**Hand-over after the visit to a dealer for dental surgeries and small laboratories**

The dealer wants a benchtop steam steriliser with trays for rooms that have no water supply or drain. Staff reprocess wrapped and hollow instruments between patients, so the load must come out dry. Expected sales are 3,000 a year.

**Use**
- Type B cycles to EN 13060, at 121 and 134 °C (2.1 bar). Design the vessel for 3 bar and full vacuum.
- At least 18 litres. Three trays, each taking instruments 300 mm long in pouches 25 mm thick; 2 kg on any tray, 4 kg in all.
- Three cycles between water refills. Water is poured from a jug, and used water is drained into one.
- One hand shuts the door with no more than 60 N, and it locks within 5 s.
- The door must stay shut under pressure, also in a power cut. Staff must still be able to get the load out without power.
- Surfaces are wiped with 70% ethanol.

**Room and supply**
- With the door shut: 550 mm wide, 550 mm high and 800 mm deep at most, counting everything that sticks out except the mains plug.
- 60 kg at most, empty; two people carry it in.
- 230 V, 2.5 kW at most. The sites have cords for an IEC 60320 C20 inlet. Cycle records go to the surgery's computer through a USB type B socket.

**Money and maker**
- Factory cost: €1,500 at most.
- The maker is a sheet-metal and pressure-vessel shop. Only two of its welders are certified for pressure work, and the tooling budget is €300,000.

# The design

## What steam does to the door

The gasket's lip springs from a radius of 134 mm, and steam reaches that far. At 3 bar the door carries 0.3 × π × 134² = 16.9 kN. This force, more than the vessel wall, shapes the machine. Vacuum reverses it, so the seal must work both ways.

A dry load means no standing water in the chamber, and hollow instruments need air pumped out before steam enters.

## Main choices

| Question | Chosen | Alternative and why it loses |
|---|---|---|
| Chamber | Round, 247 mm bore, 2 mm wall: 0.3 × 123.5 / 2 = 19 MPa | Square, 220 mm sides: at 130 MPa the flat walls need 220 × √(0.3/260) = 7.5 mm, about 21 kg against 5 kg |
| Rear end | Dished, 2 mm | Flat: 0.75 × 0.3 × (123.5/2)² = 860 MPa at 2 mm |
| Closure | Beam across the door, hinge on one side, motor-driven hook on the other | Claw ring: spreads the load, but adds a large machined ring and its drive to the cost. Handwheel: the user squeezes the gasket, and a separate interlock is needed |
| Steam | Separate generator | Heater in a chamber sump: leaves water under the load during drying |
| Tanks | Flat, above the chamber | Below it: they could not drain by gravity into a jug on the bench |

Electrics stand in a column to the right of the chamber, on an upright partition that shields them from the chamber; the drain hoses pass below them.

## Carrying 17 kN across the mouth

Hinge and latch lie 154 mm either side of the chamber axis, so each takes 8.5 kN. The lid bears on the door plate through a ring of about 131 mm radius. Mid-beam bending is 8.5 kN × (154 − 83) mm = 600 N·m. Two 8 mm webs, 39 mm deep, give 2 × 8 × 39² / 6 = 4,060 mm³, or 148 MPa without counting the plate. S355 suits.

On the vessel side a 20 mm header plate surrounds the mouth. With the shell's help ignored, it alone would see about 215 MPa, the yield of 304 when cold; at 134 °C it yields near 150 MPa. The 10 mm sealing rim is therefore welded to it. Together they are 30 mm deep and see about 115 MPa.

The 8 mm latch pin is the most stressed of the door's three pins: 4.25 kN × (11 − 3.75) mm over 49 mm³ is about 620 MPa. It is 17-4PH in condition H1025, which yields near 1,000 MPa.

## A lid that floats and a gasket with two jobs

A flat 3 mm lid would reach about 700 MPa. The lid is pressed into a shallow dome with eight ribs, curving into the chamber. It hangs by its middle on a shoulder screw and bears on a laminate ring, which keeps its heat from the lock.

The silicone gasket has a lip for steam and a bead for vacuum. Shut, the lip is pressed back 2.2 mm of its 12.2 mm height. Steam presses it harder; under vacuum the lid moves in on the bead. Shims of 0.5 mm set the squeeze.

## Locked without power

The user pushes the door to within 5 mm at the latch. A crank turns 150° and swings the hook 30° behind a roller; the hook's ramp draws the door in. At 10 rpm this takes 2.5 s.

The load line runs through the hook's pivot, so pressure does not turn the hook. The crank rests at dead centre and the worm gear locks itself. Above 0.1 bar a pressure switch cuts the motor's supply.

In a power cut the exhaust valve opens and the chamber vents. A 4 mm hexagon key then winds the worm back: 290 × 150/360 = 121 turns.

While a cycle runs, or if the exhaust clogs, the key can still free the door under pressure, so the need for a door that stays shut is missed. Before the machine goes on sale, the key's way to the worm must be barred by a plunger that chamber pressure pushes out, ahead of the gear that multiplies the hand's force. The model lacks this plunger. Two things have to be worked out: how the pressure reaches the key's way, which lies in the door about 50 mm in front of the front sheet, and a piston and return spring that work from 0.1 bar, where a 16 mm piston pushes with only 2 N.

## Water in, steam through, water out

Two 800 W cartridges heat an aluminium block cast round a stainless tube with four passes. The heated length is about 620 mm, so its inner wall passes 1,600 W / 117 cm² = 14 W/cm². A 500 W band keeps the chamber wall hot.

Exhaust passes a finned condenser to the waste tank. A diaphragm pump draws the vacuum, and air returns through a bacterial filter.

The clean tank reads full at 2.7 litres and low at 0.6. I estimate 0.6 litre a cycle, so 2.1 litres cover three. The waste tank reads full at 2.2 litres, which leaves room for one more cycle below its standpipes.

## Trays in a round bore

Two eight-sided wire hoops carry runners at five levels, 26.5 mm apart. Three trays use every second level. Guide rods leave the 190 mm trays about 1 mm of side play. More runners above and below let the rack go in turned by 90° for deep cassettes.

## How the pieces are made

| Pieces | Material | Process and what it asks |
|---|---|---|
| Shell | 304 | Laser, roll, seam weld; ports clear of the seam |
| Dished end, lid | 304 | Drawn; generous radii, ports pierced after drawing |
| Rim, port bosses | 304 | Turned |
| Header, lugs, fork | 304 | Laser-cut; pin holes reamed in line after welding |
| Door beam | S355, zinc-plated | Laser-cut, welded, reamed |
| Hook | 17-4PH | Investment cast, hardened, bush seat ground |
| Pins, roller, crank | 17-4PH, 440C, brass | Turned; roller hardened and ground |
| Front sheet, door liners | 304 | Laser-cut, mirror finish; front sheet folded |
| Base, deck, back | Galvanised steel | Laser-cut and folded; holes clear of bends |
| Top and side covers | DC01, powder-coated | Folded; louvres punched in the sides |
| Door cover, fascia, flap | PC-ABS V0 | Injection moulded; draft, even 2.5 to 3 mm walls |
| Tanks | PP | Injection moulded, hot-plate welded; a locating tongue |
| Generator block | A356 | Gravity die-cast round its tube; draft |
| Gasket, caps, collars | Silicone | Compression moulded; no flash on the lip |
| Trays | 3003-H14, anodised | Stamped and drawn; sloped walls |
| Rack | 304 wire | Bent, resistance welded |

Both tanks come from the same moulds, which saves tooling. The cabinet is screwed, so the two certified welders spend their time on the vessel.

Valves, pumps, lock motor, heaters, sensors, relays, 24 V supply and fittings are bought. So are the C20 inlet and USB socket.

## Order of assembly

1. Weld and water-test the vessel; add heater, jackets and valves; bolt it to the base.
2. Fit generator, partition with electrics, vacuum pump and back panel with condenser.
3. Wire mains and loads; lower in the tank deck with its tanks and wire the sensors.
4. Fit front sheet, fascia and flap; connect the panel and the hoses.
5. Build and hang the door beam; fit and shim the lid; add cover and liners.
6. Fit the outer covers, filler collars, rack and trays.

## Check against the brief

| Target | Verdict |
|---|---|
| 18 litres | Met: about 21 |
| 300 mm instruments, 25 mm pouches | Met: 354 mm flat tray floor; 28 mm clear over the top tray; 49 mm over the others, between unused runners 157 mm apart |
| 2 kg a tray, 4 kg in all | To be tested; runners sag about 2 mm |
| 550 × 550 × 800 mm | Met: 481 wide, 481 high to the cap's knob, 711 deep to the air filter |
| 60 kg | Met: 54 kg |
| 2.5 kW | Met: 2.2 kW |
| C20 inlet, USB type B | Met |
| 3 bar and vacuum | To be tested; lid edge and header matter most, and the pressed lid's stress has to be worked out first |
| Type B cycles, dry load | To be tested |
| Three cycles a filling | To be tested; rests on 0.6 litre a cycle |
| Filled and drained by jug | Provided for in part: 100 mm filler neck; both tanks drain by gravity through front couplings; the 500 mm silicone hose with a plug for the couplings, which must come in the box, isn't in the model yet |
| Shut with 60 N | To be tested; estimate 45 N |
| Lock in 5 s | Met: 2.5 s at rated speed |
| Shut under pressure, load reachable without power | Missed: while a cycle runs, or if the exhaust clogs, the release key can free the door under pressure. The rest is provided for; to be tested |
| Ethanol wiping | To be tested on the PC-ABS mouldings |
| €1,500; tooling €300,000 | Not costed; the single hook, folded cabinet and shared tank moulds serve them, but parts, labour and tools must be priced before release |
| 3,000 a year, two certified welders | Not shown: 3,000 / 2 = 1,500 vessels and lids a year for each; the welding time per machine has to be worked out |

Weak spots I accept: the release takes 121 turns; the fully open door reaches about 170 mm beyond the cabinet's left side; the top tray has the least headroom; and the lid needs shimming on each machine.

design.py (build123d, millimetres) builds the pieces and their assembly, and ends with product, the parts list, where each made piece names the folder of its shop programs. Its other words: bodies: what moves as one, the first standing still; joins: how the copies of a body hold; joints: a tree, each at 0 in the pose drawn; after: joints that move first; holds_by: the pair that keeps a setting, or hand, or load; lifts_off: kept on by its weight, or free to be pulled out; loose: taken away before the rest moves; stops: copies that meet at the end of a range; loops: pins that close a linkage; couples: gears, screws, belts and cables; followers: pushed along until they touch; order: each copy with the way it comes from, and how far; show: about six seconds of the product at work; comes_out: pulls right out; along: threaded on before the wire is fixed; bends: pressed aside as the other moves; in_place: wound, tied or threaded where it sits; carries: the load of its use; yearly: how many are made in a year; spec: the ratings, loads, sizes and flows of such a product; harnesses: wires and cables with their ends, holds and runs, cut to length; fills: oil, gas, sand, potting or vacuum in a vessel, not drawn. Part 1 of 4:

FILE: design.py
"""Benchtop steam steriliser, class B, with a motor-locked door and three trays."""
from math import cos, radians, sin, sqrt, tan

from build123d import *

# Cabinet. The chamber's axis lies at x = 0, the face of the front sheet at y = 0.
LEFT, RIGHT, DEPTH, BOTTOM, TOP, SEAM = -174, 301, 590, 38, 465, 387
AXIS_Z = 246
SKIN, BASE_T, SHELF_T, PARTITION_T = 1, 1.5, 1.2, 2
INSIDE = (LEFT + SKIN, RIGHT - SKIN)
FLOOR = BOTTOM + BASE_T
FLANGE, POST = 22, 50  # folded edges of base and shelf, corner posts
SHELF_Z, PARTITION_X, PARTITION_Y = 396, 158, (60, 400)
PILOT, CLEAR = 3.2, 4.8  # holes for the 4.2 tapping screws
LOUVRE_L, LOUVRE_W, LOUVRE_H = 60, 18, 5
LOUVRE_GRID, LOUVRE_Z = (204, 25, 2, 6), 248
FEET = [(x, y) for x in (LEFT + 36, RIGHT - 36) for y in (40, DEPTH - 40)]
FOOT_D, FOOT_H, FOOT_NUT_D, FOOT_NUT_HEAD = 36, 22, 11, 1.5
PORT, PORT_HOLE, SENSOR_D = (142, 142), 18, 14

# Vessel
BORE_R, SHELL_T, SHELL_Y = 123.5, 2, (6, 400)
SHELL_R = BORE_R + SHELL_T
RIM_R, RIM_Y, RIM_EDGE = 142, -4, 3
RIM_T = SHELL_Y[0] - RIM_Y
SKIRT, KNUCKLE, CROWN = 12, 25, 400  # dished end
CROWN_Z = SKIRT - sqrt((CROWN - KNUCKLE) ** 2 - (BORE_R - KNUCKLE) ** 2)
HEADER_T, HEADER_R, HEADER_LEG_X, HEADER_TOP_X = 20, SHELF_Z - AXIS_Z, 70, 25
HEADER_Y = SHELL_Y[0] + HEADER_T / 2
HEADER_GAP = 0.5  # round the rolled shell, which three flats centre for welding
CRADLE_Y, CRADLE_W, CRADLE_T, CRADLE_FOOT = 385, 190, 2, 30
G14, G14_PITCH, G14_CORE, STUB = 13.16, 1.337, 11.8, 9  # ISO 228 G1/4
SOCKET_D, SOCKET_L, DRAIN_Y = 22, 16, 362
END_PORTS = {"air": (-70, 48), "steam": (-35, -75), "safety": (0, 85), "pressure": (70, 48), "probe": (0, 0), "interlock": (60, -55)}
BAND_Y, BAND_T, JACKET_Y, JACKET_T, BLANKET_T = (50, 340), 2, (30, 340), 20, 10

# Rack and trays
WIRE_D, HOOP_HALF, HOOP_CORNER, HOOP_Y, WIRE_BEND = 3, 100, 36, (12, 345), 5
RUNNER_X, RUNNER_LEG = 80, 22
SET_DOWN = 0.04  # crossed wires sink into each other as they are welded
RUNNER_L = HOOP_Y[1] - HOOP_Y[0] - 2 * (WIRE_D - SET_DOWN)
LEVELS, CROSS_LEVELS = [48 - 26.5 * i for i in range(5)], [52 - 47 * i for i in range(3)]
GUIDE_UP, GUIDE_L = 15, HOOP_Y[1] - HOOP_Y[0] + 4
PEG_L, PAD_D, PAD_L, PAD_HOLE = 18, 9, 16, 12
PEG_R = (2 * HOOP_HALF - HOOP_CORNER) / sqrt(2) + WIRE_D
TRAY_W, TRAY_L, TRAY_H, TRAY_T, TRAY_CORNER = 190, 380, 17, 0.8, 16
TRAY_HOLE, TRAY_GRID = 4, (12, 12, 13, 29)
TRAY_Y, TRAY_OUT = 14, 156
BACKSTOP_W = 2 * (HOOP_HALF - WIRE_D + SET_DOWN)
BACKSTOP_Y = TRAY_Y + TRAY_L + WIRE_D / 2
BACKSTOP_LEG = BACKSTOP_Y - HOOP_Y[1] + 2
STAPLE_X = 20  # backstop and rack stop stand to either side of the probe
RACK_STOP_Y = SHELL_Y[1] + CROWN_Z + WIRE_BEND + sqrt((CROWN - WIRE_D / 2 - WIRE_BEND) ** 2 - STAPLE_X ** 2 - (BACKSTOP_W / 2 - WIRE_BEND) ** 2)
RACK_STOP_LEG = RACK_STOP_Y - HOOP_Y[1] + 2

# Door, sized as it stands when shut
HINGE, DOOR_OPEN = Vector(-154, -48), 119
DOOR_X, DOOR_BACK = (-170, 172), -14
LID_R, LID_T, LID_Y, LID_WALL, LID_RISE, GROOVE_R = 141, 3, -14, 8.5, 24, 124
DOME_R, DOME_TOP = 560, 20.5
GASKET_FOOT, BEAD_R, BEAD_SQUEEZE, LIP_PRESS = 6, 1.8, 1.5, 2.2
RIBS, RIB_R, RIB_TURN, RIB_ENDS = 8, 9, 10, ((38, 14), (104, 4.5))
PLATE_T, PLATE_R, TONGUE_X = 8, 138, -158
BREAK_T, BREAK_R = 2.5, (128, 134)
SHIM_T = 0.5  # none to three shims behind the lid set the squeeze of its gasket
LINER_Y = LID_Y - LID_T - SHIM_T
PLATE_Y = LINER_Y - BREAK_T
BEAM_HALF, BAR_FRONT = 34, -74
BAR_IN = BEAM_HALF - PLATE_T
BOSS_D, BOSS_GAP, SHOULDER_D, SHOULDER_L = 20, 2, 10, 20  # the lid floats on an ISO 7379 shoulder screw
BOSS_L = LID_RISE + SHIM_T + BREAK_T - BOSS_GAP
LUG_W, BUSH_D, BUSH_FLANGE, PLAIN_BUSH_L = 22, 14, 1, 10
LUG_SPAN = 2 * (BEAM_HALF + BUSH_FLANGE + PLATE_T)  # the door stands on the lower bush's flange, and has as much end play above
FINGER_ANGLE, FINGER_L, FINGER_W, STOP_HEAD = -110, 19, 10, 8.5  # door stop
STOP = HINGE + Vector(FINGER_L - 1, (FINGER_W + STOP_HEAD) / 2).rotate(Axis.Z, FINGER_ANGLE + DOOR_OPEN)
LINER_T, NOTCH_HALF = 0.8, 44
LINER_SCREWS = [(side * x, z) for x, z in ((156, 437), (156, 62)) for side in (-1, 1)]
COVER_SCREWS = [(side * 132, z) for z in (356, 122) for side in (-1, 1)]  # these also pass through the door plate
INSERT_D, INSERT_L = 6, 6  # M5 heat-set inserts
COVER_BOSSES = ((LINER_SCREWS, LINER_Y), (COVER_SCREWS, PLATE_Y - PLATE_T))
RECESS_X, RECESS_Y, RECESS_Z = 84, -55, 129
GRIP_W, GRIP_H, GRIP_T, GRIP_GAP, GRIP_AT = 80, 58, 17, 6, (131, 95)
GRIP_MOUTH, GRIP_RIB, GRIP_PITCH = 58, 1.2, 11  # three fingers go up behind the grip from below
CABLE_X = -161  # the door's cable passes between the hinge lugs

# Lock: a crank swings the hook behind the roller, and stands at dead centre at both ends
LATCH, PIVOT = Vector(154, -34), Vector(154, -61)
FORK_T, FORK_HALF, FORK_FRONT, FORK_GAP = 15, 35, -42, 22
ROLLER_D, ROLLER_BORE, BUFFER_X = 12, 8.1, 169
HOOK_T, HOOK_R, HOOK_EYE, HOOK_TAIL, HOOK_SWING, HOOK_DRAW = 15, 43.5, 13, 54, 30, 5
HOOK_BUSH_D = 16
JAW_R = LATCH.Y - PIVOT.Y + ROLLER_D / 2
THROW, CRANK_D, CRANK_T, JOURNAL_D, JOURNAL_L, CRANK_BUSH_D, CRANK_PIN_D = 12, 36, 8.5, 16, 14, 22, 6
CRANK_BUSH_L, CRANK_BUSH_Z = 16, 17
GEARBOX_H, SHAFT_D, SHAFT_FLAT, SHAFT_PLAY, TAG_PITCH, TAG_Z = 33, 8, 3, 0.1, 12, 10
MOTOR_L, WORM_Z, WORM_RATIO, KEY_FLATS, PLUG_D = 92, 21, 290, 4, 10  # emergency release
RELEASE_Z, KEY_GUIDE_X = AXIS_Z + BEAM_HALF + WORM_Z, -35
CRANK = PIVOT + (-THROW / tan(radians(HOOK_SWING / 2)), THROW)
CRANK_TURN = 180 - HOOK_SWING
SLOT_ENDS = (27, PIVOT.X - CRANK.X + CRANK_PIN_D / 2)  # from the pivot; the far end stops the crank at both dead centres
CRANK_ENDS = [CRANK + Vector(0, -THROW).rotate(Axis.Z, a) for a in (0, CRANK_TURN)]
MOTOR_HOLES, M4_SINK = [(x, y) for x in (-35, 13) for y in (-15, 15)], 8.96
PLUNGER, SWITCH_PITCH, SWITCH_T = Vector(11.3, 2.5), 9.5, 6.4
PLUNGER_L, PLUNGER_TRAVEL, PLUNGER_PRESS = 6, 3.5, 2.2  # a switch trips at 0.8, and the crank is stopped at 2.2
SWITCHES = [end - PLUNGER + (PLUNGER_PRESS - CRANK_PIN_D / 2, 0) for end in CRANK_ENDS]
SWITCH_HOLES = [s + (0, side * SWITCH_PITCH / 2) for s in SWITCHES for side in (-1, 1)]
SPACER_D, SPACER_WALL, SPACER_L = 18, 1.5, BAR_IN - HOOK_T / 2 - 0.4
POCKET_X, POCKET_Y, POCKET_WALL = (141.5, 168.5), -47, 2
PLAY, PIN_HEAD, PIN_TAIL = 0.05, 2, 4
CLIP_ROOM = 0.6  # under the welded hinge lugs
# Pins: hole, grip, and groove, outside and thickness of the DIN 6799 clip
HINGE_PIN = (12, LUG_SPAN + CLIP_ROOM, 8, 16, 1)
HOOK_PIN = (14, 2 * BEAM_HALF, 12, 23, 1.3)
LATCH_PIN = (8, 2 * FORK_HALF, 6, 12, 0.7)

# Front mouldings: door cover and fascia have like side profiles
WALL, DRAFT = 3, 1
BROW, FRONT_Y, DOOR_FRONT, SLANT, KNEE_R = (-19, 460), -78, -88, 19, 60
KNEE = (FRONT_Y, BROW[1] - (BROW[0] - FRONT_Y) / tan(radians(SLANT)))
CHIN_Z, CHIN_ANGLE = 66, 37
FASCIA_X, WINDOW_T, WINDOW_W = (176, 300), 2, 118
PANEL_X = sum(FASCIA_X) / 2
SPLIT_Z, SPLIT_ANGLE, SPLIT_GAP = 242, 15, 8
FLAP_W, FLAP_T, FLAP_WALL, FLAP_SEAT_Y, FLAP_Z = 122, 12, 2.5, -62, 63
FLAP_AXIS, ROD_D, ROD_L, KNUCKLES_Z, KNUCKLE_H = Vector(292, -71), 3, 155, (85, 197), 36
ROD_HOLE, KNUCKLE_W = 3.1, 8.4
SADDLES_Z = (KNUCKLES_Z[0] + KNUCKLE_H / 2 + 3.5, KNUCKLES_Z[1] - KNUCKLE_H / 2 - 3.5)
CATCH, MAGNET_D, MAGNET_T = (188, 215), 10, 3
WELL, WELL_SIZE = (234, 135), (80, 104)
SCOOP_Y, SCOOP_Z, SCOOP_H = -48, 158, 36  # finger room behind the flap's free edge
USB_Z, USB_D = 160, 22
DRAINS = [(WELL[0] + x, 110) for x in (-20, 20)]
FASCIA_SCREWS = [(PANEL_X + x, 438) for x in (-48, 48)]
DISPLAY, DISPLAY_DOWN, KEY_BOARD, KEYS_DOWN = (87, 52), 81, (90, 44), 149
DISPLAY_T = 8
KEYS, KEY_SIZE = [(-31, 0), (0, 11), (0, -11), (31, 0)], 14

# Water, steam and air
TANK_W, TANK_L, TANK_H, TANK_WALL, TANK_CORNER = 148, 478, 52, 2, 12
TANKS_X, TANK_Y = (-85, 75), 335  # clean and waste
TANK_SPREAD = TANK_H * tan(radians(DRAFT))
SPIGOTS, FLOAT_AT, TANK_SCREWS = [(x, 210) for x in (-40, 0, 40)], (0, 95), [(0, -200), (0, 175)]
SPIGOT_D, SPIGOT_L, STANDPIPE_H = 10, 26, 44  # bulkhead fittings M10 x 1
FLOAT_STEM, LOW_FLOAT, FULL_FLOAT = ((8, -14, 52), (16, 0, 2)), (24, 3, 15), (24, 34, 46)  # they switch at 0.6 and 2.7 litres
WASTE_FLOAT = (24, 26, 38)  # switches at 2.2 litres, so that one more cycle's water stays under the standpipes
HOSE_BORE, BARB_D = 6, 7.4
NECK_Y, NECK_D, COLLAR_T, COLLAR_WALL = 120, 100, 2, 3  # a hand passes the neck to clean the tank or change a fitting
COLLAR_R = NECK_D / 2 + TANK_WALL + COLLAR_WALL
NECK_H = TOP + COLLAR_T - SHELF_Z - SHELF_T - TANK_H
BLOCK_L, BLOCK_W, BLOCK_H, BLOCK_LEG, BLOCK_LEG_X = 160, 40, 90, 17, 55  # steam generator
BLOCK = Vector(20, 483, FLOOR + BLOCK_LEG + BLOCK_H / 2)
HEATER_D, HEATER_Y, HEATER_Z, HEATER_SCREW_X, CUTOUT_X, CUTOUT_PITCH, BOND_X = 16, -6, 21, 72, 45, 24, 72
BOILER_Y, BOILER_X, BOILER_END, BOILER_PITCH, PROBE_L = 10, 58, -110, 24, 12  # the tube that is cast into the block
BOILER_Z = [(i - 1.5) * BOILER_PITCH for i in range(4)]
HEATER_L = BLOCK_L + 14  # with its ceramic end
PIPE_D, PIPE_WALL, PIPE_BEND, PIPE_IN, STEAM_Y, REAR_PIPE_L = 8, 1, 20, 12, 555, 110
UNION_L, VALVE_L, COIL_AT, BANJO_TIP = 25, 55, (55, 0, 24), (26, 0, 17)
VALVE_BODY, VALVE_NUT, VALVE_BARB, VALVE_TOP, VALVE_HOLES_X, TAIL_L = 30, 30, 35, 61, (-9, 9), 20  # valves that sit on a tube
CONDENSER = Vector(215, DEPTH - SKIN, 150)  # middle of its opening in the back panel
FRAME_W, FRAME_H, FRAME_D, FRAME_EAR, TUBE_IN = 126, 126, 38, 18, 15
TUBE_PITCH, TUBE_WALL, HAIRPIN_L, RETURN_D, RETURN_WALL, RETURN_L = 30, 0.7, 156, 9.52, 0.7, 20
TUBES_X = [(i - 1.5) * TUBE_PITCH for i in range(4)]
FIN, FIN_T, FIN_PITCH, FINS, FIN_HOLE = (120, 25), 0.2, 2.5, 47, 7.9
FAN_PITCH, FAN_BORE, FAN_T = 105, 116, 25
VACUUM_PUMP_HOLES = [(x, y) for x in (-38, 38) for y in (-50, 50)]
FEED_PUMP_HOLES = [(0, -40), (0, 40)]

# Electrics
BOARD, BOARD_T, BOARD_LIFT = (160, 100), 1.6, 8
BOARD_HOLES = [(x, y) for x in (-75, 0, 75) for y in (-45, 45)]
SUPPLY_HOLES = [(x, y) for x in (-58.5, 58.5) for y in (-38.5, 38.5)]  # a screw may enter the supply by 2
RING_T = 0.8  # ring terminal
RELAY_HOLES = [(-23.8, 0), (23.8, 0)]
INLET_CUT, INLET_HOLES = (34, 66), [(-23, 0), (23, 0)]  # IEC 60320 C20 with a breaker as its switch

UP, DOWN, FORE, AFT, EAST, WEST = (0, 0, 1), (0, 0, -1), (0, -1, 0), (0, 1, 0), (1, 0, 0), (-1, 0, 0)
ON = (Align.CENTER, Align.CENTER, Align.MIN)
CUT = Mode.SUBTRACT


def seat(point, way, x_dir=None):
    """The place of a piece whose z points along way."""
    return Plane(point, x_dir=x_dir, z_dir=way).location


def facing(x, y, z):
    """An upright place whose z points to the user."""
    return seat((x, y, z), FORE, EAST)


def at(place, *point):
    return (place * Pos(*point)).position


def way(place, direction):
    return at(place, *direction) - place.position


def level(point, z):
    """A point of the plan, z above the chamber's axis."""
    return Pos(point.X, point.Y, AXIS_Z + z)


def on_partition(y, z):
    return seat((PARTITION_X + PARTITION_T, y, z), EAST, AFT)


# Places
BASE_AT, SHELF_AT, COVER_AT = Pos(0, 0, BOTTOM), Pos(0, 0, SHELF_Z), Pos(0, 0, TOP - SKIN)
FRONT_AT, BACK_AT = facing(0, SKIN, 0), facing(0, DEPTH, 0)
PARTITION_AT = seat((PARTITION_X, 0, 0), EAST, AFT)
SIDES = ((RIGHT, EAST), (LEFT, WEST))
RIGHT_AT, LEFT_AT = seat((RIGHT, DEPTH / 2, 0), WEST, FORE), seat((LEFT, DEPTH / 2, 0), EAST, AFT)
HEADER_AT, CRADLE_AT = facing(0, SHELL_Y[0] + HEADER_T, AXIS_Z), facing(0, CRADLE_Y + CRADLE_T, AXIS_Z)
END_AT = seat((0, SHELL_Y[1], AXIS_Z), AFT, EAST)
SOCKETS_AT = {name: seat((x, SHELL_Y[1] + CROWN_Z + sqrt(CROWN ** 2 - x * x - z * z) + SOCKET_L - 3, AXIS_Z + z), AFT, DOWN)
              for name, (x, z) in END_PORTS.items()}
SOCKETS_AT["drain"] = seat((0, DRAIN_Y, AXIS_Z - BORE_R - SOCKET_L), DOWN, EAST)
ON_TUBE = Pos(0, 0, VALVE_NUT - PIPE_IN)
EXHAUST_AT = seat(at(SOCKETS_AT["drain"], *BANJO_TIP), EAST, FORE) * ON_TUBE
STRAINER_AT = Pos(0, DRAIN_Y, AXIS_Z - BORE_R)
BAND_AT = seat((0, 0, AXIS_Z), AFT, (1, 0, 1))
REAR_PIPES_AT = [SOCKETS_AT[name] * Pos(0, 0, VALVE_L - PIPE_IN) for name in ("air", "safety")]
BLOCK_FRONT, BOILER_AT = Pos(BLOCK) * facing(0, -BLOCK_W / 2, 0), facing(0, BOILER_Y, 0)
FEED_VALVE_AT = seat(BLOCK + (BOILER_END, BOILER_Y, BOILER_Z[0]), WEST, FORE) * ON_TUBE
STEAM_ELBOW_AT = seat(BLOCK + (BOILER_END + PIPE_IN - UNION_L, BOILER_Y, BOILER_Z[-1]), AFT, EAST)
STEAM_ENDS = [at(place, 0, 0, UNION_L - PIPE_IN) for place in (SOCKETS_AT["steam"], STEAM_ELBOW_AT)]
STEAM_RUN = Vector(STEAM_ENDS[1].X - STEAM_ENDS[0].X, 0, STEAM_ENDS[1].Z - STEAM_ENDS[0].Z)
PROBES_AT = [SOCKETS_AT["probe"], Pos(BLOCK) * seat((0, BLOCK_W / 2, 0), AFT, EAST)]
HEATERS_AT = [Pos(BLOCK) * seat((-BLOCK_L / 2, HEATER_Y, z), EAST, AFT) for z in (HEATER_Z, -HEATER_Z)]
HEATER_SCREWS = [BLOCK_FRONT * Pos(HEATER_SCREW_X, z) for z in (HEATER_Z, -HEATER_Z)]
CUTOUT_AT, BOND_AT = BLOCK_FRONT * Pos(CUTOUT_X, 0), BLOCK_FRONT * Pos(BOND_X, 0)
FRAME_AT = facing(*CONDENSER)
TUBES_AT = FRAME_AT * Pos(0, -FRAME_H / 2 - 4, TUBE_IN)
TAIL_AT = Pos(at(TUBES_AT, TUBES_X[0], HAIRPIN_L, 0))
BYPASS_AT = Pos(at(TUBES_AT, TUBES_X[-1], HAIRPIN_L, 0)) * ON_TUBE
VACUUM_PUMP_AT, FEED_PUMP_AT = Pos(238, 405, FLOOR), facing(-125, DEPTH - SKIN, 235)
TANKS_AT = [Pos(x, TANK_Y, SHELF_Z + SHELF_T) for x in TANKS_X]
NECKS_AT = [Pos(x, TANK_Y + NECK_Y, TOP + COLLAR_T) for x in TANKS_X]
SPIGOTS_AT = [tank * Pos(p) for tank in TANKS_AT for p in SPIGOTS]
OVERFLOW_AT = seat((-75, 570, BOTTOM), DOWN)
OUTLETS_AT = [SPIGOTS_AT[i] * Pos(0, 0, TANK_WALL) for i in (0, 2, 3)] + [OVERFLOW_AT]  # suction, two drains, and under the base
STANDPIPES_AT = [SPIGOTS_AT[i] for i in (1, 4, 5)]  # overflow of the clean tank; pump and blow-down end above the waste water
BOARD_AT, SUPPLY_AT = on_partition(150, 325) * Pos(0, 0, BOARD_LIFT), on_partition(150, 205)
RELAYS_AT, NEUTRAL_AT = [on_partition(320, z) for z in (310, 250)], on_partition(345, 175)
INLET_AT = seat((215, DEPTH, 338), AFT, WEST)
EARTHS = [(facing(172, DEPTH, 360), SKIN), (seat((82, CRADLE_Y, 70), AFT, EAST), CRADLE_T)]  # studs of cabinet and vessel, with their sheet
PANEL_AT = seat((PANEL_X, *BROW), (0, cos(radians(SLANT)), -sin(radians(SLANT))), EAST) * Pos(0, 0, WINDOW_T)
DISPLAY_AT, KEYS_AT = PANEL_AT * Pos(0, DISPLAY_DOWN), PANEL_AT * Pos(0, KEYS_DOWN)
DRAINS_AT = [facing(x, -WALL, z) for x, z in DRAINS]
USB_AT = facing(WELL[0], -WALL, USB_Z)
SENSOR_AT = facing(PORT[0], 0, PORT[1])
GROMMETS_AT = [facing(CABLE_X, 0, AXIS_Z), facing(PANEL_X, 0, 270)] + [
    facing(p.position.X, DEPTH - SKIN, p.position.Z) for p in REAR_PIPES_AT]
DOOR = Pos(HINGE) * Rot(0, 0, -DOOR_OPEN) * Pos(-HINGE)
MOTOR_AT = DOOR * level(CRANK, BEAM_HALF) * Rot(180, 0, 0)
WORM_AT = seat((-MOTOR_L, 0, -WORM_Z), WEST)  # in the motor
PLUG_AT = Pos(DOOR_X[0], DOOR_BACK) * Rot(0, 0, DRAFT) * seat((0, CRANK.Y - DOOR_BACK, RELEASE_Z), WEST)  # in the door cover
CRANK_AT = DOOR * level(CRANK, CRANK_BUSH_Z - 0.3) * Rot(0, 0, -90)
SWITCHES_AT = [DOOR * level(s, -BAR_IN) for s in SWITCHES]
PINS_AT = {HINGE_PIN: level(HINGE, LUG_SPAN / 2), HOOK_PIN: DOOR * level(PIVOT, BEAM_HALF), LATCH_PIN: level(LATCH, FORK_HALF)}
MAGNETS_AT = [DOOR * facing(PORT[0], LINER_Y, PORT[1])] + [facing(CATCH[0], FLAP_SEAT_Y + 1 - y, CATCH[1]) for y in (0, MAGNET_T)]
HANDLE_AT = DOOR * facing(GRIP_AT[0], RECESS_Y - GRIP_GAP, GRIP_AT[1])
LID_AT = DOOR * seat((0, LID_Y, AXIS_Z), AFT, EAST)
RACK = Pos(0, sum(HOOP_Y) / 2, AXIS_Z)
RUNNERS_AT = [RACK * turn * Pos(0, 0, z) * Rot(0, 0, side) for turn, levels in ((Rot(), LEVELS), (Rot(0, -90, 0), [-x for x in CROSS_LEVELS]))
              for z in levels for side in (0, 180)]
PEGS_AT = [RACK * Rot(0, a, 0) * Rot(end, 0, 0) * seat((PEG_R, -GUIDE_L / 2, 0), AFT) for a in (45, 135, 225, 315) for end in (0, 180)]
TRAYS_AT = [Pos(0, TRAY_Y + TRAY_L / 2 - out, AXIS_Z + LEVELS[i] + WIRE_D / 2) for i, out in ((1, 0), (3, TRAY_OUT))] + [
    Pos(-1, 112, TOP) * Rot(0, 0, 37)]
# Cable tie mounts, with what they stick on; the bundle runs along their x
MOUNTS = {"door": ("Door plate-1", DOOR * facing(-95, PLATE_Y - PLATE_T, AXIS_Z)),
          "lock": ("Door plate-1", DOOR * facing(-45, PLATE_Y - PLATE_T, AXIS_Z)),
          "left": ("Base-1", Pos(-100, 40, FLOOR)),
          "right": ("Base-1", Pos(110, 40, FLOOR)),
          "clean": ("Base-1", seat((DRAINS[0][0], 190, FLOOR), UP, AFT)),
          "waste": ("Base-1", seat((DRAINS[1][0], 190, FLOOR), UP, AFT)),
          "sensors": ("Partition-1", on_partition(380, 378)),
          "loads": ("Partition-1", on_partition(380, 352)),
          "mains": ("Partition-1", on_partition(340, 208)),
          "back": ("Back panel-1", facing(60, DEPTH - SKIN, 240)),
          "deck": ("Tank deck-1", seat((110, 450, SHELF_Z), DOWN, WEST)),
          "post": ("Front sheet-1", seat((INSIDE[0] + SKIN, 40, AXIS_Z), EAST, AFT))}

# Screws: each place is the face under the head. Those of lid, motor, door stop and pumps go in with threadlocker
SIDE_SCREWS = [seat((x, y, z), out) for x, out in SIDES for y, z in ((32, 355), (55, 48), (DEPTH / 2, 48), (DEPTH - 55, 48))]
TOP_SCREWS = [seat((x, 32, 402), out) for x, out in SIDES]
WRAP_SCREWS = [seat((x, DEPTH + SKIN, z), AFT) for x in (LEFT + 12, RIGHT - 12) for z in (90, 355)] + [
    seat((x, DEPTH + SKIN, TOP - 12), AFT) for x in (LEFT + 60, RIGHT - 60)]
FRONT_SCREWS = [seat((x, 11, BOTTOM - SKIN), DOWN) for x in (-120, 0, 150)]
BACK_SCREWS = [seat((x, DEPTH, 50), AFT) for x in (-100, 20, 140)]
SHELF_SCREWS = [seat((x, DEPTH, SHELF_Z - 11), AFT) for x in (-150, -10, 150)]
PARTITION_FEET = [seat((PARTITION_X + 14, y, BOTTOM), DOWN) for y in (90, 310)]
PARTITION_TOPS = [seat((PARTITION_X + 14, y, SHELF_Z + SHELF_T), UP) for y in (90, 310)]
FRAME_SCREWS = [FRAME_AT * seat((x, side * (FRAME_H + FRAME_EAR) / 2, -SKIN), DOWN) for x in (-55, 55) for side in (-1, 1)]
FAN_SCREWS = [FRAME_AT * Pos(0, 0, FRAME_D + FAN_T) * p for p in GridLocations(FAN_PITCH, FAN_PITCH, 2, 2)]
VACUUM_PUMP_SCREWS = [VACUUM_PUMP_AT * seat((x, y, -BASE_T), DOWN) for x, y in VACUUM_PUMP_HOLES]
FEED_PUMP_SCREWS = [FEED_PUMP_AT * seat((x, y, -SKIN), DOWN) for x, y in FEED_PUMP_HOLES]
BYPASS_SCREWS = [BYPASS_AT * seat((x, VALVE_BODY / 2 + SKIN, 0), AFT) for x in VALVE_HOLES_X]
SWITCH_SCREWS = [DOOR * level(p, -BEAM_HALF) * Rot(180, 0, 0) for p in SWITCH_HOLES]
TANK_FIXINGS = [tank * seat((x, y, -SHELF_T), DOWN) for tank in TANKS_AT for x, y in TANK_SCREWS]
RELAY_SCREWS = [relay * Pos(x, y, 3) for relay in RELAYS_AT for x, y in RELAY_HOLES]
NEUTRAL_SCREWS = [NEUTRAL_AT * Pos(-16, y, 3) for y in (-10, 10)]
SUPPLY_SCREWS = [SUPPLY_AT * seat((x, y, -PARTITION_T), DOWN) for x, y in SUPPLY_HOLES]
STANDOFFS_AT = [BOARD_AT * Pos(x, y, -BOARD_LIFT - PARTITION_T) for x, y in BOARD_HOLES]
INLET_SCREWS = [INLET_AT * Pos(x, y, 3) for x, y in INLET_HOLES]
HEADER_BOLTS = [seat((x, HEADER_Y, BOTTOM), DOWN) for x in (-HEADER_LEG_X, HEADER_LEG_X)]
CRADLE_BOLTS = [seat((x, CRADLE_Y + 18, BOTTOM), DOWN) for x in (-HEADER_LEG_X, HEADER_LEG_X)]
HEADER_TOPS = [seat((x, HEADER_Y, SHELF_Z + SHELF_T), UP) for x in (-HEADER_TOP_X, HEADER_TOP_X)]
BLOCK_BOLTS = [seat((BLOCK.X + x, BLOCK.Y, BOTTOM), DOWN) for x in (-BLOCK_LEG_X, BLOCK_LEG_X)]
SHEET_SCREWS = {"side": SIDE_SCREWS, "top": TOP_SCREWS, "wrap": WRAP_SCREWS, "front": FRONT_SCREWS, "back": BACK_SCREWS, "shelf": SHELF_SCREWS,
                "partition foot": PARTITION_FEET, "partition top": PARTITION_TOPS, "frame": FRAME_SCREWS, "tank": TANK_FIXINGS,
                "relay": RELAY_SCREWS + NEUTRAL_SCREWS, "fascia": [seat((x, SKIN, z), AFT) for x, z in FASCIA_SCREWS]}
M3_SCREWS = {"board": [BOARD_AT * Pos(x, y, BOARD_T) for x, y in BOARD_HOLES],
             "cut-out": [CUTOUT_AT * Pos(side * CUTOUT_PITCH / 2, 0, 1) for side in (-1, 1)]}
M4_SCREWS = {"header": HEADER_TOPS, "vacuum pump": VACUUM_PUMP_SCREWS, "feed pump": FEED_PUMP_SCREWS,
             "bond": [BOND_AT * Pos(0, 0, RING_T)], "bypass": BYPASS_SCREWS}


# Features that several pieces share

def rod(d, start, end, mode=Mode.ADD):
    """A round along z."""
    with Locations((0, 0, (start + end) / 2)):
        Cylinder(d / 2, abs(end - start), mode=mode)


def hexagon(flats, start, end, mode=Mode.ADD):
    with BuildSketch(Plane.XY.offset(start)) as section:
        RegularPolygon(flats / 2, 6, major_radius=False)
    extrude(section.sketch, end - start, mode=mode)


def drill(place, seats, d, depth=5):
    """Holes in the piece that stands at place, under each of the seats."""
    with Locations(*[place.inverse() * s for s in seats]):
        rod(d, -depth, depth, CUT)


def strip(line, t, plane, side=Side.RIGHT):
    """The section of a wall, t thick beside a line."""
    with BuildSketch(plane) as section:
        with BuildLine():
            add(line)
            offset(amount=t, side=side)
        make_face()
    return section.sketch


def pan(xs, ys, t, flanges):
    """Folded sheet, outside xs by ys, inside radius t. A flange: edge, height (minus: downward), from, to."""
    edges = {"x0": xs[0], "x1": xs[1], "y0": ys[0], "y1": ys[1]}
    inward = {edge: 1 if edge[1] == "0" else -1 for edge in edges}
    x0, x1, y0, y1 = [v + inward[edge] * 2 * t * any(f[0] == edge for f in flanges) for edge, v in edges.items()]
    with BuildPart() as sheet:
        with Locations((x0, y0)):
            Box(x1 - x0, y1 - y0, t, align=Align.MIN)
        for edge, height, start, end in flanges:
            out, rise = -inward[edge], 1 if height > 0 else -1
            with BuildSketch(Plane.XZ.offset(-end) if edge[0] == "x" else Plane.YZ.offset(start)):
                with Locations((edges[edge] - out * 2 * t, t / 2 + rise * 1.5 * t)):
                    Circle(2 * t)
                    Circle(t, mode=CUT)
                    with Locations((out * t, -rise * t)):
                        Rectangle(2 * t, 2 * t, mode=Mode.INTERSECT)
                    with Locations((out * 1.5 * t, height / 2 - rise * t)):
                        Rectangle(t, abs(height) - 2 * t)
            extrude(amount=end - start)
    return sheet.part


def bent(path, d, wall=0):
    """Wire or tube along a path."""
    with BuildPart() as wire:
        with BuildSketch(Plane(path @ 0, z_dir=path % 0)):
            Circle(d / 2)
            if wall:
                Circle(d / 2 - wall, mode=CUT)
        sweep(path=path)
    return wire.part


def sawn(d, length, bore=0):
    with BuildPart() as piece:
        rod(d, 0, length)
        if bore:
            rod(bore, 0, length, CUT)
    return piece.part


# Cabinet

def make_base():
    ys, r = (2, DEPTH - SKIN), 2 * BASE_T
    with BuildPart() as base:
        add(pan(INSIDE, ys, BASE_T, [(e, FLANGE, ys[0] + r, ys[1] - r) for e in ("x0", "x1")]
                + [(e, FLANGE, INSIDE[0] + r, INSIDE[1] - r) for e in ("y0", "y1")]))
        with Locations(*FEET):
            Hole(FOOT_NUT_D / 2)
        drill(BASE_AT, SIDE_SCREWS + FRONT_SCREWS + BACK_SCREWS, PILOT)
        drill(BASE_AT, PARTITION_FEET + VACUUM_PUMP_SCREWS, CLEAR)
        drill(BASE_AT, BLOCK_BOLTS, 5.5)
        drill(BASE_AT, [OVERFLOW_AT], SPIGOT_D + 0.4)
        drill(BASE_AT, HEADER_BOLTS + CRADLE_BOLTS, 6.6)
    return base.part


def make_front_sheet():
    x0, x1 = INSIDE[0] + 2 * SKIN, INSIDE[1] - 2 * SKIN
    tabs = [(x0, -HEADER_LEG_X - 10), (-HEADER_LEG_X + 10, HEADER_LEG_X - 10), (HEADER_LEG_X + 10, x1)]
    with BuildPart() as sheet:
        add(pan(INSIDE, (BOTTOM - SKIN, TOP - SKIN), SKIN, [("y1", -FLANGE, x0, x1)] + [("y0", -18, *tab) for tab in tabs]
                + [(e, -POST, BOTTOM + FLANGE + 1, TOP - 3 * SKIN) for e in ("x0", "x1")]))
        with BuildSketch():
            with Locations((0, AXIS_Z)):
                Circle(RIM_R + 1.5)
                with Locations((LATCH.X, 0)):
                    Rectangle(FORK_T + 1, 2 * FORK_HALF + 1)
                with Locations((BUFFER_X, 0)):
                    Circle(4.5)
                with Locations((HINGE.X, 0)), GridLocations(0, LUG_SPAN - PLATE_T, 1, 2):
                    Rectangle(LUG_W + 2, PLATE_T + 1)
        extrude(amount=SKIN, mode=CUT)
        drill(FRONT_AT, SIDE_SCREWS + TOP_SCREWS, PILOT)
        drill(FRONT_AT, FRONT_SCREWS + SHEET_SCREWS["fascia"], CLEAR)
        drill(FRONT_AT, GROMMETS_AT, 10)
        drill(FRONT_AT, DRAINS_AT, 12.5)
        drill(FRONT_AT, [USB_AT], USB_D + 0.5)
        drill(FRONT_AT, [SENSOR_AT], PORT_HOLE)
    return sheet.part


def make_back_panel():
    with BuildPart() as panel:
        add(pan(INSIDE, (BOTTOM, TOP - SKIN), SKIN, [("y1", 10, INSIDE[0] + 2 * SKIN, INSIDE[1] - 2 * SKIN)]
                + [(e, 10, BOTTOM + FLANGE + 1, TOP - 3 * SKIN) for e in ("x0", "x1")]))
        with BuildSketch():
            with Locations((CONDENSER.X, CONDENSER.Z)), GridLocations(8, 58, 15, 2):
                SlotOverall(54, 5, rotation=90)
            with Locations((INLET_AT.position.X, INLET_AT.position.Z)):
                Rectangle(*INLET_CUT)
        extrude(amount=SKIN, mode=CUT)
        drill(BACK_AT, WRAP_SCREWS, PILOT)
        drill(BACK_AT, BACK_SCREWS + SHELF_SCREWS + FRAME_SCREWS + FEED_PUMP_SCREWS + BYPASS_SCREWS, CLEAR)
        drill(BACK_AT, GROMMETS_AT, 10)
        drill(BACK_AT, INLET_SCREWS, 2.2)
        drill(BACK_AT, [EARTHS[0][0]], 4)
    return panel.part


def make_top_cover():
    with BuildPart() as cover:
        add(pan((LEFT, RIGHT), (0, DEPTH + SKIN), SKIN, [(e, SEAM + 1 - TOP, 0, DEPTH - SKIN) for e in ("x0", "x1")]
                + [("y1", -FLANGE, LEFT + 2 * SKIN, RIGHT - 2 * SKIN)]))
        drill(COVER_AT, TOP_SCREWS + WRAP_SCREWS, CLEAR)
        drill(COVER_AT, NECKS_AT, 2 * COLLAR_R)
    return cover.part


def side_panel(place, xs, rear):
    with BuildPart() as hood:  # pressed inward, open at its top
        with BuildSketch(Plane.XZ.offset(-LOUVRE_W / 2)):
            Trapezoid(LOUVRE_L, LOUVRE_H, 45, align=(Align.CENTER, Align.MIN))
        extrude(amount=LOUVRE_W)
        split(bisect_by=Plane((0, -LOUVRE_W / 2, 0), z_dir=(0, LOUVRE_H, -LOUVRE_W)))
    with BuildPart() as panel:
        add(pan(xs, (BOTTOM, SEAM), SKIN, [(rear, FLANGE, BOTTOM, SEAM)]))
        for z, mode in ((SKIN, Mode.ADD), (0, CUT)):
            with Locations((0, LOUVRE_Z, z)), GridLocations(*LOUVRE_GRID):
                add(hood.part, mode=mode)
        drill(place, SIDE_SCREWS + WRAP_SCREWS, CLEAR)
    return panel.part


def make_right_panel():
    return side_panel(RIGHT_AT, (-DEPTH / 2 - SKIN, DEPTH / 2), "x0")


def make_left_panel():
    return side_panel(LEFT_AT, (-DEPTH / 2, DEPTH / 2 + SKIN), "x1")


def make_shelf():  # carries the tanks and backs the seam of the covers
    with BuildPart() as shelf:
        add(pan(INSIDE, (3, DEPTH - SKIN), SHELF_T, [(e, -FLANGE, POST + 2, DEPTH - POST - 2) for e in ("x0", "x1")]
                + [("y1", -FLANGE, INSIDE[0] + 2 * SHELF_T, INSIDE[1] - 2 * SHELF_T)]))
        drill(SHELF_AT, SHELF_SCREWS, PILOT)
        drill(SHELF_AT, HEADER_TOPS + PARTITION_TOPS + TANK_FIXINGS, CLEAR)
        drill(SHELF_AT, [tank * Pos(p) for tank in TANKS_AT for p in SPIGOTS + [FLOAT_AT]], 24)
    return shelf.part


def make_partition():  # carries the electrics and cools the relays
    with BuildPart() as partition:
        add(pan(PARTITION_Y, (FLOOR, SHELF_Z), PARTITION_T, [(e, FLANGE, *PARTITION_Y) for e in ("y0", "y1")]))
        drill(PARTITION_AT, PARTITION_FEET + PARTITION_TOPS + SHEET_SCREWS["relay"], PILOT, 6)
        drill(PARTITION_AT, SUPPLY_SCREWS, 3.4)
        drill(PARTITION_AT, STANDOFFS_AT, 4.2)
    return partition.part


# Vessel

def make_shell():
    with BuildPart() as shell:
        add(sawn(2 * SHELL_R, SHELL_Y[1] - SHELL_Y[0], 2 * BORE_R))
        with Locations(seat((0, BORE_R, DRAIN_Y - SHELL_Y[0]), AFT)):
            rod(SOCKET_D + 0.2, -5, 5, CUT)
    return shell.part


def end_line(out=0, start=0):
    """The inside of the dished end, or a line further out."""
    blend = Vector(BORE_R - KNUCKLE, SKIRT - CROWN_Z).normalized() * (CROWN + out) + (0, CROWN_Z)
    with BuildLine() as line:
        skirt = Line((BORE_R + out, start), (BORE_R + out, SKIRT))
        RadiusArc(skirt @ 1, blend, -KNUCKLE - out)
        RadiusArc(blend, (0, CROWN_Z + CROWN + out), -CROWN - out)
    return line.line


def make_dished_end(pierced=True):
    with BuildPart() as end:
        revolve(strip(end_line(), SHELL_T, Plane.XZ), Axis.Z)
        if pierced:
            drill(END_AT, [SOCKETS_AT[name] for name in END_PORTS], SOCKET_D + 0.2, SOCKET_L)
    return end.part


def make_rim():
    with BuildPart() as rim:
        add(sawn(2 * RIM_R, RIM_T, 2 * BORE_R))
        fillet(rim.edges().group_by(Axis.Z)[-1].sort_by(SortBy.RADIUS)[0], RIM_EDGE)
        chamfer(rim.edges().group_by(Axis.Z)[-1].sort_by(SortBy.RADIUS)[-1], 0.5)
    return rim.part


def make_socket():
    with BuildPart() as socket:
        rod(SOCKET_D, -SOCKET_L, 0)
        chamfer(socket.edges().sort_by(Axis.Z)[-1], 0.5)
        Hole(G14 / 2)
    return socket.part


def make_header():
    with BuildPart() as header:
        with BuildSketch() as outline:
            Circle(HEADER_R - 4)
            with Locations((5, 0)):
                Rectangle(352, 130)  # ears for hinge and latch
            Rectangle(2 * HEADER_TOP_X + 30, HEADER_R, align=(Align.CENTER, Align.MIN))
            with GridLocations(2 * HEADER_LEG_X, 0, 2, 1):
                Rectangle(36, AXIS_Z - FLOOR, align=(Align.CENTER, Align.MAX))
            fillet(outline.vertices(), 5)
            Circle(SHELL_R + HEADER_GAP, mode=CUT)
            with PolarLocations(SHELL_R, 3, 30):
                Rectangle(2, 30, align=(Align.MIN, Align.CENTER))
            with Locations((BUFFER_X, 0)):
                Circle(3.99, mode=CUT)
            with Locations((CABLE_X + 7, 0)):
                SlotOverall(40, 14, align=(Align.MAX, Align.CENTER), mode=CUT)
        extrude(amount=HEADER_T)
        drill(HEADER_AT, HEADER_BOLTS, 5, 21)
        drill(HEADER_AT, HEADER_BOLTS, 6, 18)
        drill(HEADER_AT, HEADER_TOPS, 4, 9)
    return header.part


def make_cradle():
    with BuildPart() as cradle:
        add(pan((-CRADLE_W / 2, CRADLE_W / 2), (FLOOR - AXIS_Z, -90), CRADLE_T, [("y0", -CRADLE_FOOT, -CRADLE_W / 2, CRADLE_W / 2)]))
        Hole(SHELL_R)
        drill(CRADLE_AT, CRADLE_BOLTS, 6.6)
        drill(CRADLE_AT, [EARTHS[1][0]], 4)
    return cradle.part


def make_hinge_lug():
    with BuildPart() as lug:
        with BuildSketch():
            Circle(LUG_W / 2)
            Rectangle(LUG_W, SHELL_Y[0] - HINGE.Y, align=(Align.CENTER, Align.MIN))
            with PolarLocations(FINGER_L / 2, 1, FINGER_ANGLE):
                SlotCenterToCenter(FINGER_L, FINGER_W)  # the finger that the door's stop screw meets
            Circle(HINGE_PIN[0] / 2, mode=CUT)
        extrude(amount=PLATE_T)
    return lug.part


def make_latch_fork():
    with BuildPart() as fork:
        with BuildSketch() as outline:
            with Locations((FORK_FRONT - LATCH.Y, 0)):
                Rectangle(SHELL_Y[0] - FORK_FRONT, 2 * FORK_HALF, align=(Align.MIN, Align.CENTER))
                RectangleRounded(2 * (DOOR_BACK - FORK_FRONT), FORK_GAP, 4, mode=CUT)
            fillet(outline.vertices().group_by(Axis.X)[0], 1)
        extrude(amount=FORK_T / 2, both=True)
        with Locations(Plane.XZ):
            Hole(LATCH_PIN[0] / 2)
    return fork.part


# Rack and trays

def hoop_path():
    a, b = HOOP_HALF, HOOP_HALF - HOOP_CORNER
    corners = [(b, -a), (a, -b), (a, b), (b, a), (-b, a), (-a, b), (-a, -b), (-b, -a)]
    return FilletPolyline((20.1, -a), *corners, (19.9, -a), radius=WIRE_BEND).wire()  # butt-welded


def staple_path(span, leg):
    return FilletPolyline((leg, -span / 2), (0, -span / 2), (0, span / 2), (leg, span / 2), radius=WIRE_BEND).wire()


def make_hoop():
    return bent(hoop_path(), WIRE_D)


def make_runner():
    return bent(staple_path(RUNNER_L, RUNNER_LEG), WIRE_D)


def make_backstop():
    return bent(staple_path(BACKSTOP_W, BACKSTOP_LEG), WIRE_D)


def make_rack_stop():  # its corners meet the dished end
    return bent(staple_path(BACKSTOP_W, RACK_STOP_LEG), WIRE_D)


def make_guide_wire():
    return sawn(WIRE_D, GUIDE_L)


def make_rack_peg():
    return sawn(WIRE_D, PEG_L)


def make_rack_pad():
    with BuildPart() as pad:
        rod(PAD_D, 0, PAD_L)
        fillet(pad.edges().sort_by(Axis.Z)[-1], 3)
        rod(WIRE_D - 0.5, 0, PAD_HOLE, CUT)
    return pad.part


def tray_round(section):
    """A section, drawn outward from the centre of a corner, carried round the tray."""
    a, b = TRAY_W / 2 - TRAY_CORNER, TRAY_L / 2 - TRAY_CORNER
    with BuildPart() as ring:
        extrude(Pos(a, 0) * section, b, dir=AFT)
        revolve(Pos(a, b) * section, Axis((a, b, 0), UP), 90)
        extrude(Pos(0, b) * Rot(0, 0, 90) * section, a, dir=EAST)
        mirror(about=Plane.XZ)
        mirror(about=Plane.YZ)
    return ring.part


def make_tray(pierced=True, trim=0):
    crest = TRAY_H - TRAY_T
    lip = Vector(14.2, crest) + Vector(3.3 + trim, 0).rotate(Axis.Z, -72)  # the rim is rolled down
    underside = FilletPolyline((0, 0), (6, 0), (10.5, crest), (14.2, crest), lip, radius=[4, 2, 2])
    holes = [place * Wire.make_circle(TRAY_HOLE / 2) for place in GridLocations(*TRAY_GRID) if pierced]
    floor = Face(Wire.make_rect(TRAY_W - 2 * TRAY_CORNER, TRAY_L - 2 * TRAY_CORNER), holes)
    with BuildPart() as tray:
        add(tray_round(strip(underside, TRAY_T, Plane.XZ, Side.LEFT)))
        extrude(floor, TRAY_T, dir=UP)
    return tray.part


# Door

def lid_form(sink):
    """All that lies behind the lid's wetted face, or sink further back."""
    wall_r = LID_R - LID_T
    start, end = (Vector(r, 0, z) for r, z in RIB_ENDS)
    with BuildPart() as rib:
        with BuildSketch():
            SlotCenterToCenter((end - start).length, 2 * (RIB_R - sink))
            split(bisect_by=Plane.XZ)
        revolve(axis=Axis.X)
    with BuildPart() as form:
        with BuildSketch(Plane.XZ) as section:
            with BuildLine():
                dome = RadiusArc(*[(r, DOME_TOP - DOME_R + sqrt(DOME_R ** 2 - r * r)) for r in (21, GROOVE_R - 1)], DOME_R)
                Polyline(dome @ 1, (GROOVE_R, 0), (wall_r, 0), (wall_r, 40), (160, 40), (160, -20), (-10, -20), (-10, LID_RISE),
                         (15, LID_RISE), dome @ 0)
            make_face()
            for r, radius in ((15, 6), (21, 4), (GROOVE_R - 1, 5), (GROOVE_R, 2.5), (wall_r, 2.5)):
                fillet([v for v in section.vertices() if abs(v.X - r) < 0.01 and v.Y < 30], radius)
            if sink:
                offset(amount=-sink)
            split(bisect_by=Plane.YZ)
        revolve(axis=Axis.Z)
        with PolarLocations(0, RIBS, 180 / RIBS):
            add(seat((start + end) / 2, FORE, end - start) * rib.part)
        fillet(form.edges(Select.NEW), 3 + sink)
    return form.part


def make_lid():
    with BuildPart() as lid:
        add(lid_form(0))
        add(lid_form(LID_T), mode=CUT)
        with BuildSketch(Plane.XZ):
            Polygon((0, -5), (LID_R + 5, -5), (LID_R + 5, LID_WALL), (GROOVE_R, LID_WALL), (GROOVE_R, 30), (0, 30), align=None)
        revolve(axis=Axis.Z, mode=Mode.INTERSECT)  # trimmed
    return lid.part


def gasket_section():
    """45 Shore A: a foot wedged in the lid's groove, a bead that seals the vacuum, and a lip that steam presses on the rim."""
    inner, outer, rim = GROOVE_R - 1, LID_R - LID_T + 0.6, RIM_Y - LID_Y
    root, tip = outer - 4.6, GROOVE_R + 2
    with BuildSketch(Plane.XZ) as section:
        Polygon((inner, GASKET_FOOT), (inner + 0.2, 0), (outer, 0), (outer, rim - 1), (root + 1, rim - 0.2), (tip, rim + LIP_PRESS),
                (tip, rim + LIP_PRESS - 1.6), (root, rim - 2), (root, GASKET_FOOT), align=None)
        fillet(section.vertices().group_by(Axis.Y)[0], 2.6)
        with Locations((root + 2.4, rim + BEAD_SQUEEZE - BEAD_R)):
            Circle(BEAD_R)
        with Locations(((inner + root) / 2 + 1, 0)):
            RectangleRounded(7, GASKET_FOOT + 1, 1, mode=CUT)  # room to bulge
    return section.sketch


def make_gasket():
    with BuildPart() as gasket:
        revolve(gasket_section(), Axis.Z)
    return gasket.part


def make_lid_boss():
    with BuildPart() as boss:
        rod(BOSS_D, -BOSS_L, 0)
        chamfer(boss.edges().sort_by(Axis.Z)[-1], 0.5)
        Hole(4)
    return boss.part


def make_door_plate():  # backs the lid all round its groove
    with BuildPart() as plate:
        with BuildSketch():
            Circle(PLATE_R)
            Rectangle(-TONGUE_X, 2 * BEAM_HALF, align=(Align.MAX, Align.CENTER))
            for x, z in COVER_SCREWS:
                SlotCenterPoint((x / 2, (z - AXIS_Z) / 2), (x, z - AXIS_Z), 22)
            with Locations((PLATE_R, 0)):
                RectangleRounded(32, HOOK_T + 9, 8, mode=CUT)
            Circle(SHOULDER_D / 2 + 0.2, mode=CUT)
            with Locations(*[(x, z - AXIS_Z) for x, z in COVER_SCREWS]):
                Circle(2.75, mode=CUT)
            with Locations((TONGUE_X + 8, 0)):
                Circle(2.5, mode=CUT)
        extrude(amount=PLATE_T)
    return plate.part


def make_thermal_break():  # keeps the lid's heat from the lock and the cover
    screws = [(x, z - AXIS_Z) for x, z in COVER_SCREWS] + [(TONGUE_X + 8, 0)]
    with BuildPart() as ring:
        with BuildSketch():
            Circle(BREAK_R[1])
            for x, y in screws:
                SlotCenterPoint((x / 2, y / 2), (x, y), 14)
            Circle(BREAK_R[0], mode=CUT)
            with Locations(*screws):
                Circle(2.75, mode=CUT)
        extrude(amount=BREAK_T)
    return ring.part


def make_lid_shim():  # hangs on the lid's boss
    with BuildPart() as shim:
        with BuildSketch():
            Circle(BREAK_R[1])
            Circle(BREAK_R[0] - 2, mode=CUT)
            with PolarLocations(0, 2, angular_range=180):
                Rectangle(2 * BREAK_R[0], 8)
            Circle(BOSS_D)
            Circle(BOSS_D / 2 + 0.2, mode=CUT)
        extrude(amount=SHIM_T)
    return shim.part


def make_hinge_trim():
    with BuildPart() as trim:
        with BuildSketch():
            Rectangle(-TONGUE_X, 2 * BEAM_HALF, align=(Align.MAX, Align.CENTER))
            Circle(LID_R + 1, mode=CUT)
            with Locations((TONGUE_X + 8, 0)):
                Circle(2.75, mode=CUT)
        extrude(amount=LINER_T)
    return trim.part


def door_bar(*holes):
    """One of the two webs of the door beam; holes: diameter and places."""
    back, step, end = PLATE_Y - PLATE_T, POCKET_X[0] - 1, PIVOT.X + HOOK_EYE
    with BuildPart() as bar:
        with BuildSketch() as outline:
            Polygon((HINGE.X - 13, HINGE.Y - 13), (-90, BAR_FRONT + 7), (40, BAR_FRONT + 7), (60, BAR_FRONT), (end, BAR_FRONT), (end, POCKET_Y),
                    (step, POCKET_Y), (step - 12, back), (TONGUE_X, back), (HINGE.X - 13, HINGE.Y + 8), align=None)
            fillet(outline.vertices(), 2)
            for d, places in [(BUSH_D, [HINGE]), (HOOK_PIN[0], [PIVOT]), (5, [STOP]), *holes]:
                with Locations(*places):
                    Circle(d / 2, mode=CUT)
        extrude(amount=PLATE_T)
    return bar.part

def make_upper_bar():
    with BuildPart() as bar:
        add(door_bar((CRANK_BUSH_D, [CRANK])))
        with Locations(*[seat(CRANK + p, DOWN) for p in MOTOR_HOLES]):
            CounterSinkHole(2.25, M4_SINK / 2, counter_sink_angle=90)
    return bar.part


def make_lower_bar():
    # The crank pin is pressed in through the 8 hole, and a key reaches the motor's screws through the 5 holes
    return door_bar((2.4, SWITCH_HOLES), (8, CRANK_ENDS[:1]), (5, [CRANK + p for p in MOTOR_HOLES]))


def hook_mouth():
    """What the roller runs in: a ramp that draws the door in, then a dwell about the pivot."""
    def polar(r, angle):
        return Vector(r, 0).rotate(Axis.Z, angle)
    with BuildLine() as mouth:
        RadiusArc(polar(JAW_R + HOOK_DRAW, 74), polar(JAW_R, 88), 13)
        dwell = CenterArc((0, 0), JAW_R, 88, 4)
        JernArc(dwell @ 1, dwell % 1, ROLLER_D / 2 + 0.5, 180)
    return mouth.wire()


def make_hook():
    """Drawn locked; the load's line runs through its pivot."""
    mouth, tail = hook_mouth(), 180 - HOOK_SWING
    with BuildPart() as hook:
        with BuildSketch():
            with BuildLine():
                add(mouth)
                back = CenterArc((0, 0), HOOK_R, 82, tail - 82)
                Polyline(mouth @ 0, mouth @ 0 + (0, 5), back @ 0)
                Polyline(back @ 1, (0, 0), (4, HOOK_EYE - 1), mouth @ 1)
            make_face()
            Circle(HOOK_EYE)
            with PolarLocations(HOOK_TAIL / 2, 1, tail):
                RectangleRounded(HOOK_TAIL, 18, 8)
            with PolarLocations(sum(SLOT_ENDS) / 2, 1, tail):
                SlotOverall(SLOT_ENDS[1] - SLOT_ENDS[0], CRANK_PIN_D + 0.2, mode=CUT)
            Circle(HOOK_BUSH_D / 2, mode=CUT)
        extrude(amount=HOOK_T / 2, both=True)
    return hook.part


def make_crank():  # runs in its own bush, so that the motor's shaft carries torque alone
    with BuildPart() as crank:
        rod(CRANK_D, -CRANK_T, 0)
        rod(JOURNAL_D - PLAY, 0, JOURNAL_L)
        chamfer(crank.edges().sort_by(Axis.Z)[-1], 0.5)
        with BuildSketch():
            Circle(SHAFT_D / 2 + SHAFT_PLAY)
            split(bisect_by=Plane.YZ.offset(SHAFT_FLAT + SHAFT_PLAY), keep=Keep.BOTTOM)
        extrude(amount=JOURNAL_L, both=True, mode=CUT)
        with Locations((THROW, 0)):
            Hole(CRANK_PIN_D / 2 - 0.01)
    return crank.part


def headed_pin(hole, grip, groove, _, clip):
    with BuildPart() as pin:
        rod(hole - PLAY, -grip - PIN_TAIL, 0)
        chamfer(pin.edges().sort_by(Axis.Z)[0], 0.5)
        rod(hole + 3, 0, PIN_HEAD)
        with Locations((0, 0, -grip - clip - 0.2)):
            add(sawn(hole, clip + 0.1, groove), mode=CUT)
    return pin.part


def make_hinge_pin():
    return headed_pin(*HINGE_PIN)


def make_hook_pin():
    return headed_pin(*HOOK_PIN)


def make_latch_pin():
    return headed_pin(*LATCH_PIN)


def make_roller():
    return sawn(ROLLER_D, FORK_GAP - 0.5, ROLLER_BORE)


def make_hook_spacer():
    return sawn(SPACER_D, SPACER_L, SPACER_D - 2 * SPACER_WALL)


def liner(side):
    with BuildPart() as sheet:
        with BuildSketch():
            with Locations((sum(DOOR_X) / 2, (BOTTOM + BROW[1]) / 2 - AXIS_Z)):
                RectangleRounded(DOOR_X[1] - DOOR_X[0] - 2 * WALL - 1, BROW[1] - BOTTOM - 2 * WALL - 2, 2)
            split(bisect_by=Plane((0, side * NOTCH_HALF, 0), z_dir=(0, side, 0)))
            Circle(LID_R + 3, mode=CUT)
            with Locations(*[(x, z - AXIS_Z) for x, z in LINER_SCREWS + COVER_SCREWS]):
                Circle(2.75, mode=CUT)
            with Locations((PORT[0], PORT[1] - AXIS_Z)):
                Circle(8, mode=CUT)
        extrude(amount=LINER_T)
    return sheet.part


def make_upper_liner():
    return liner(1)


def make_lower_liner():
    return liner(-1)
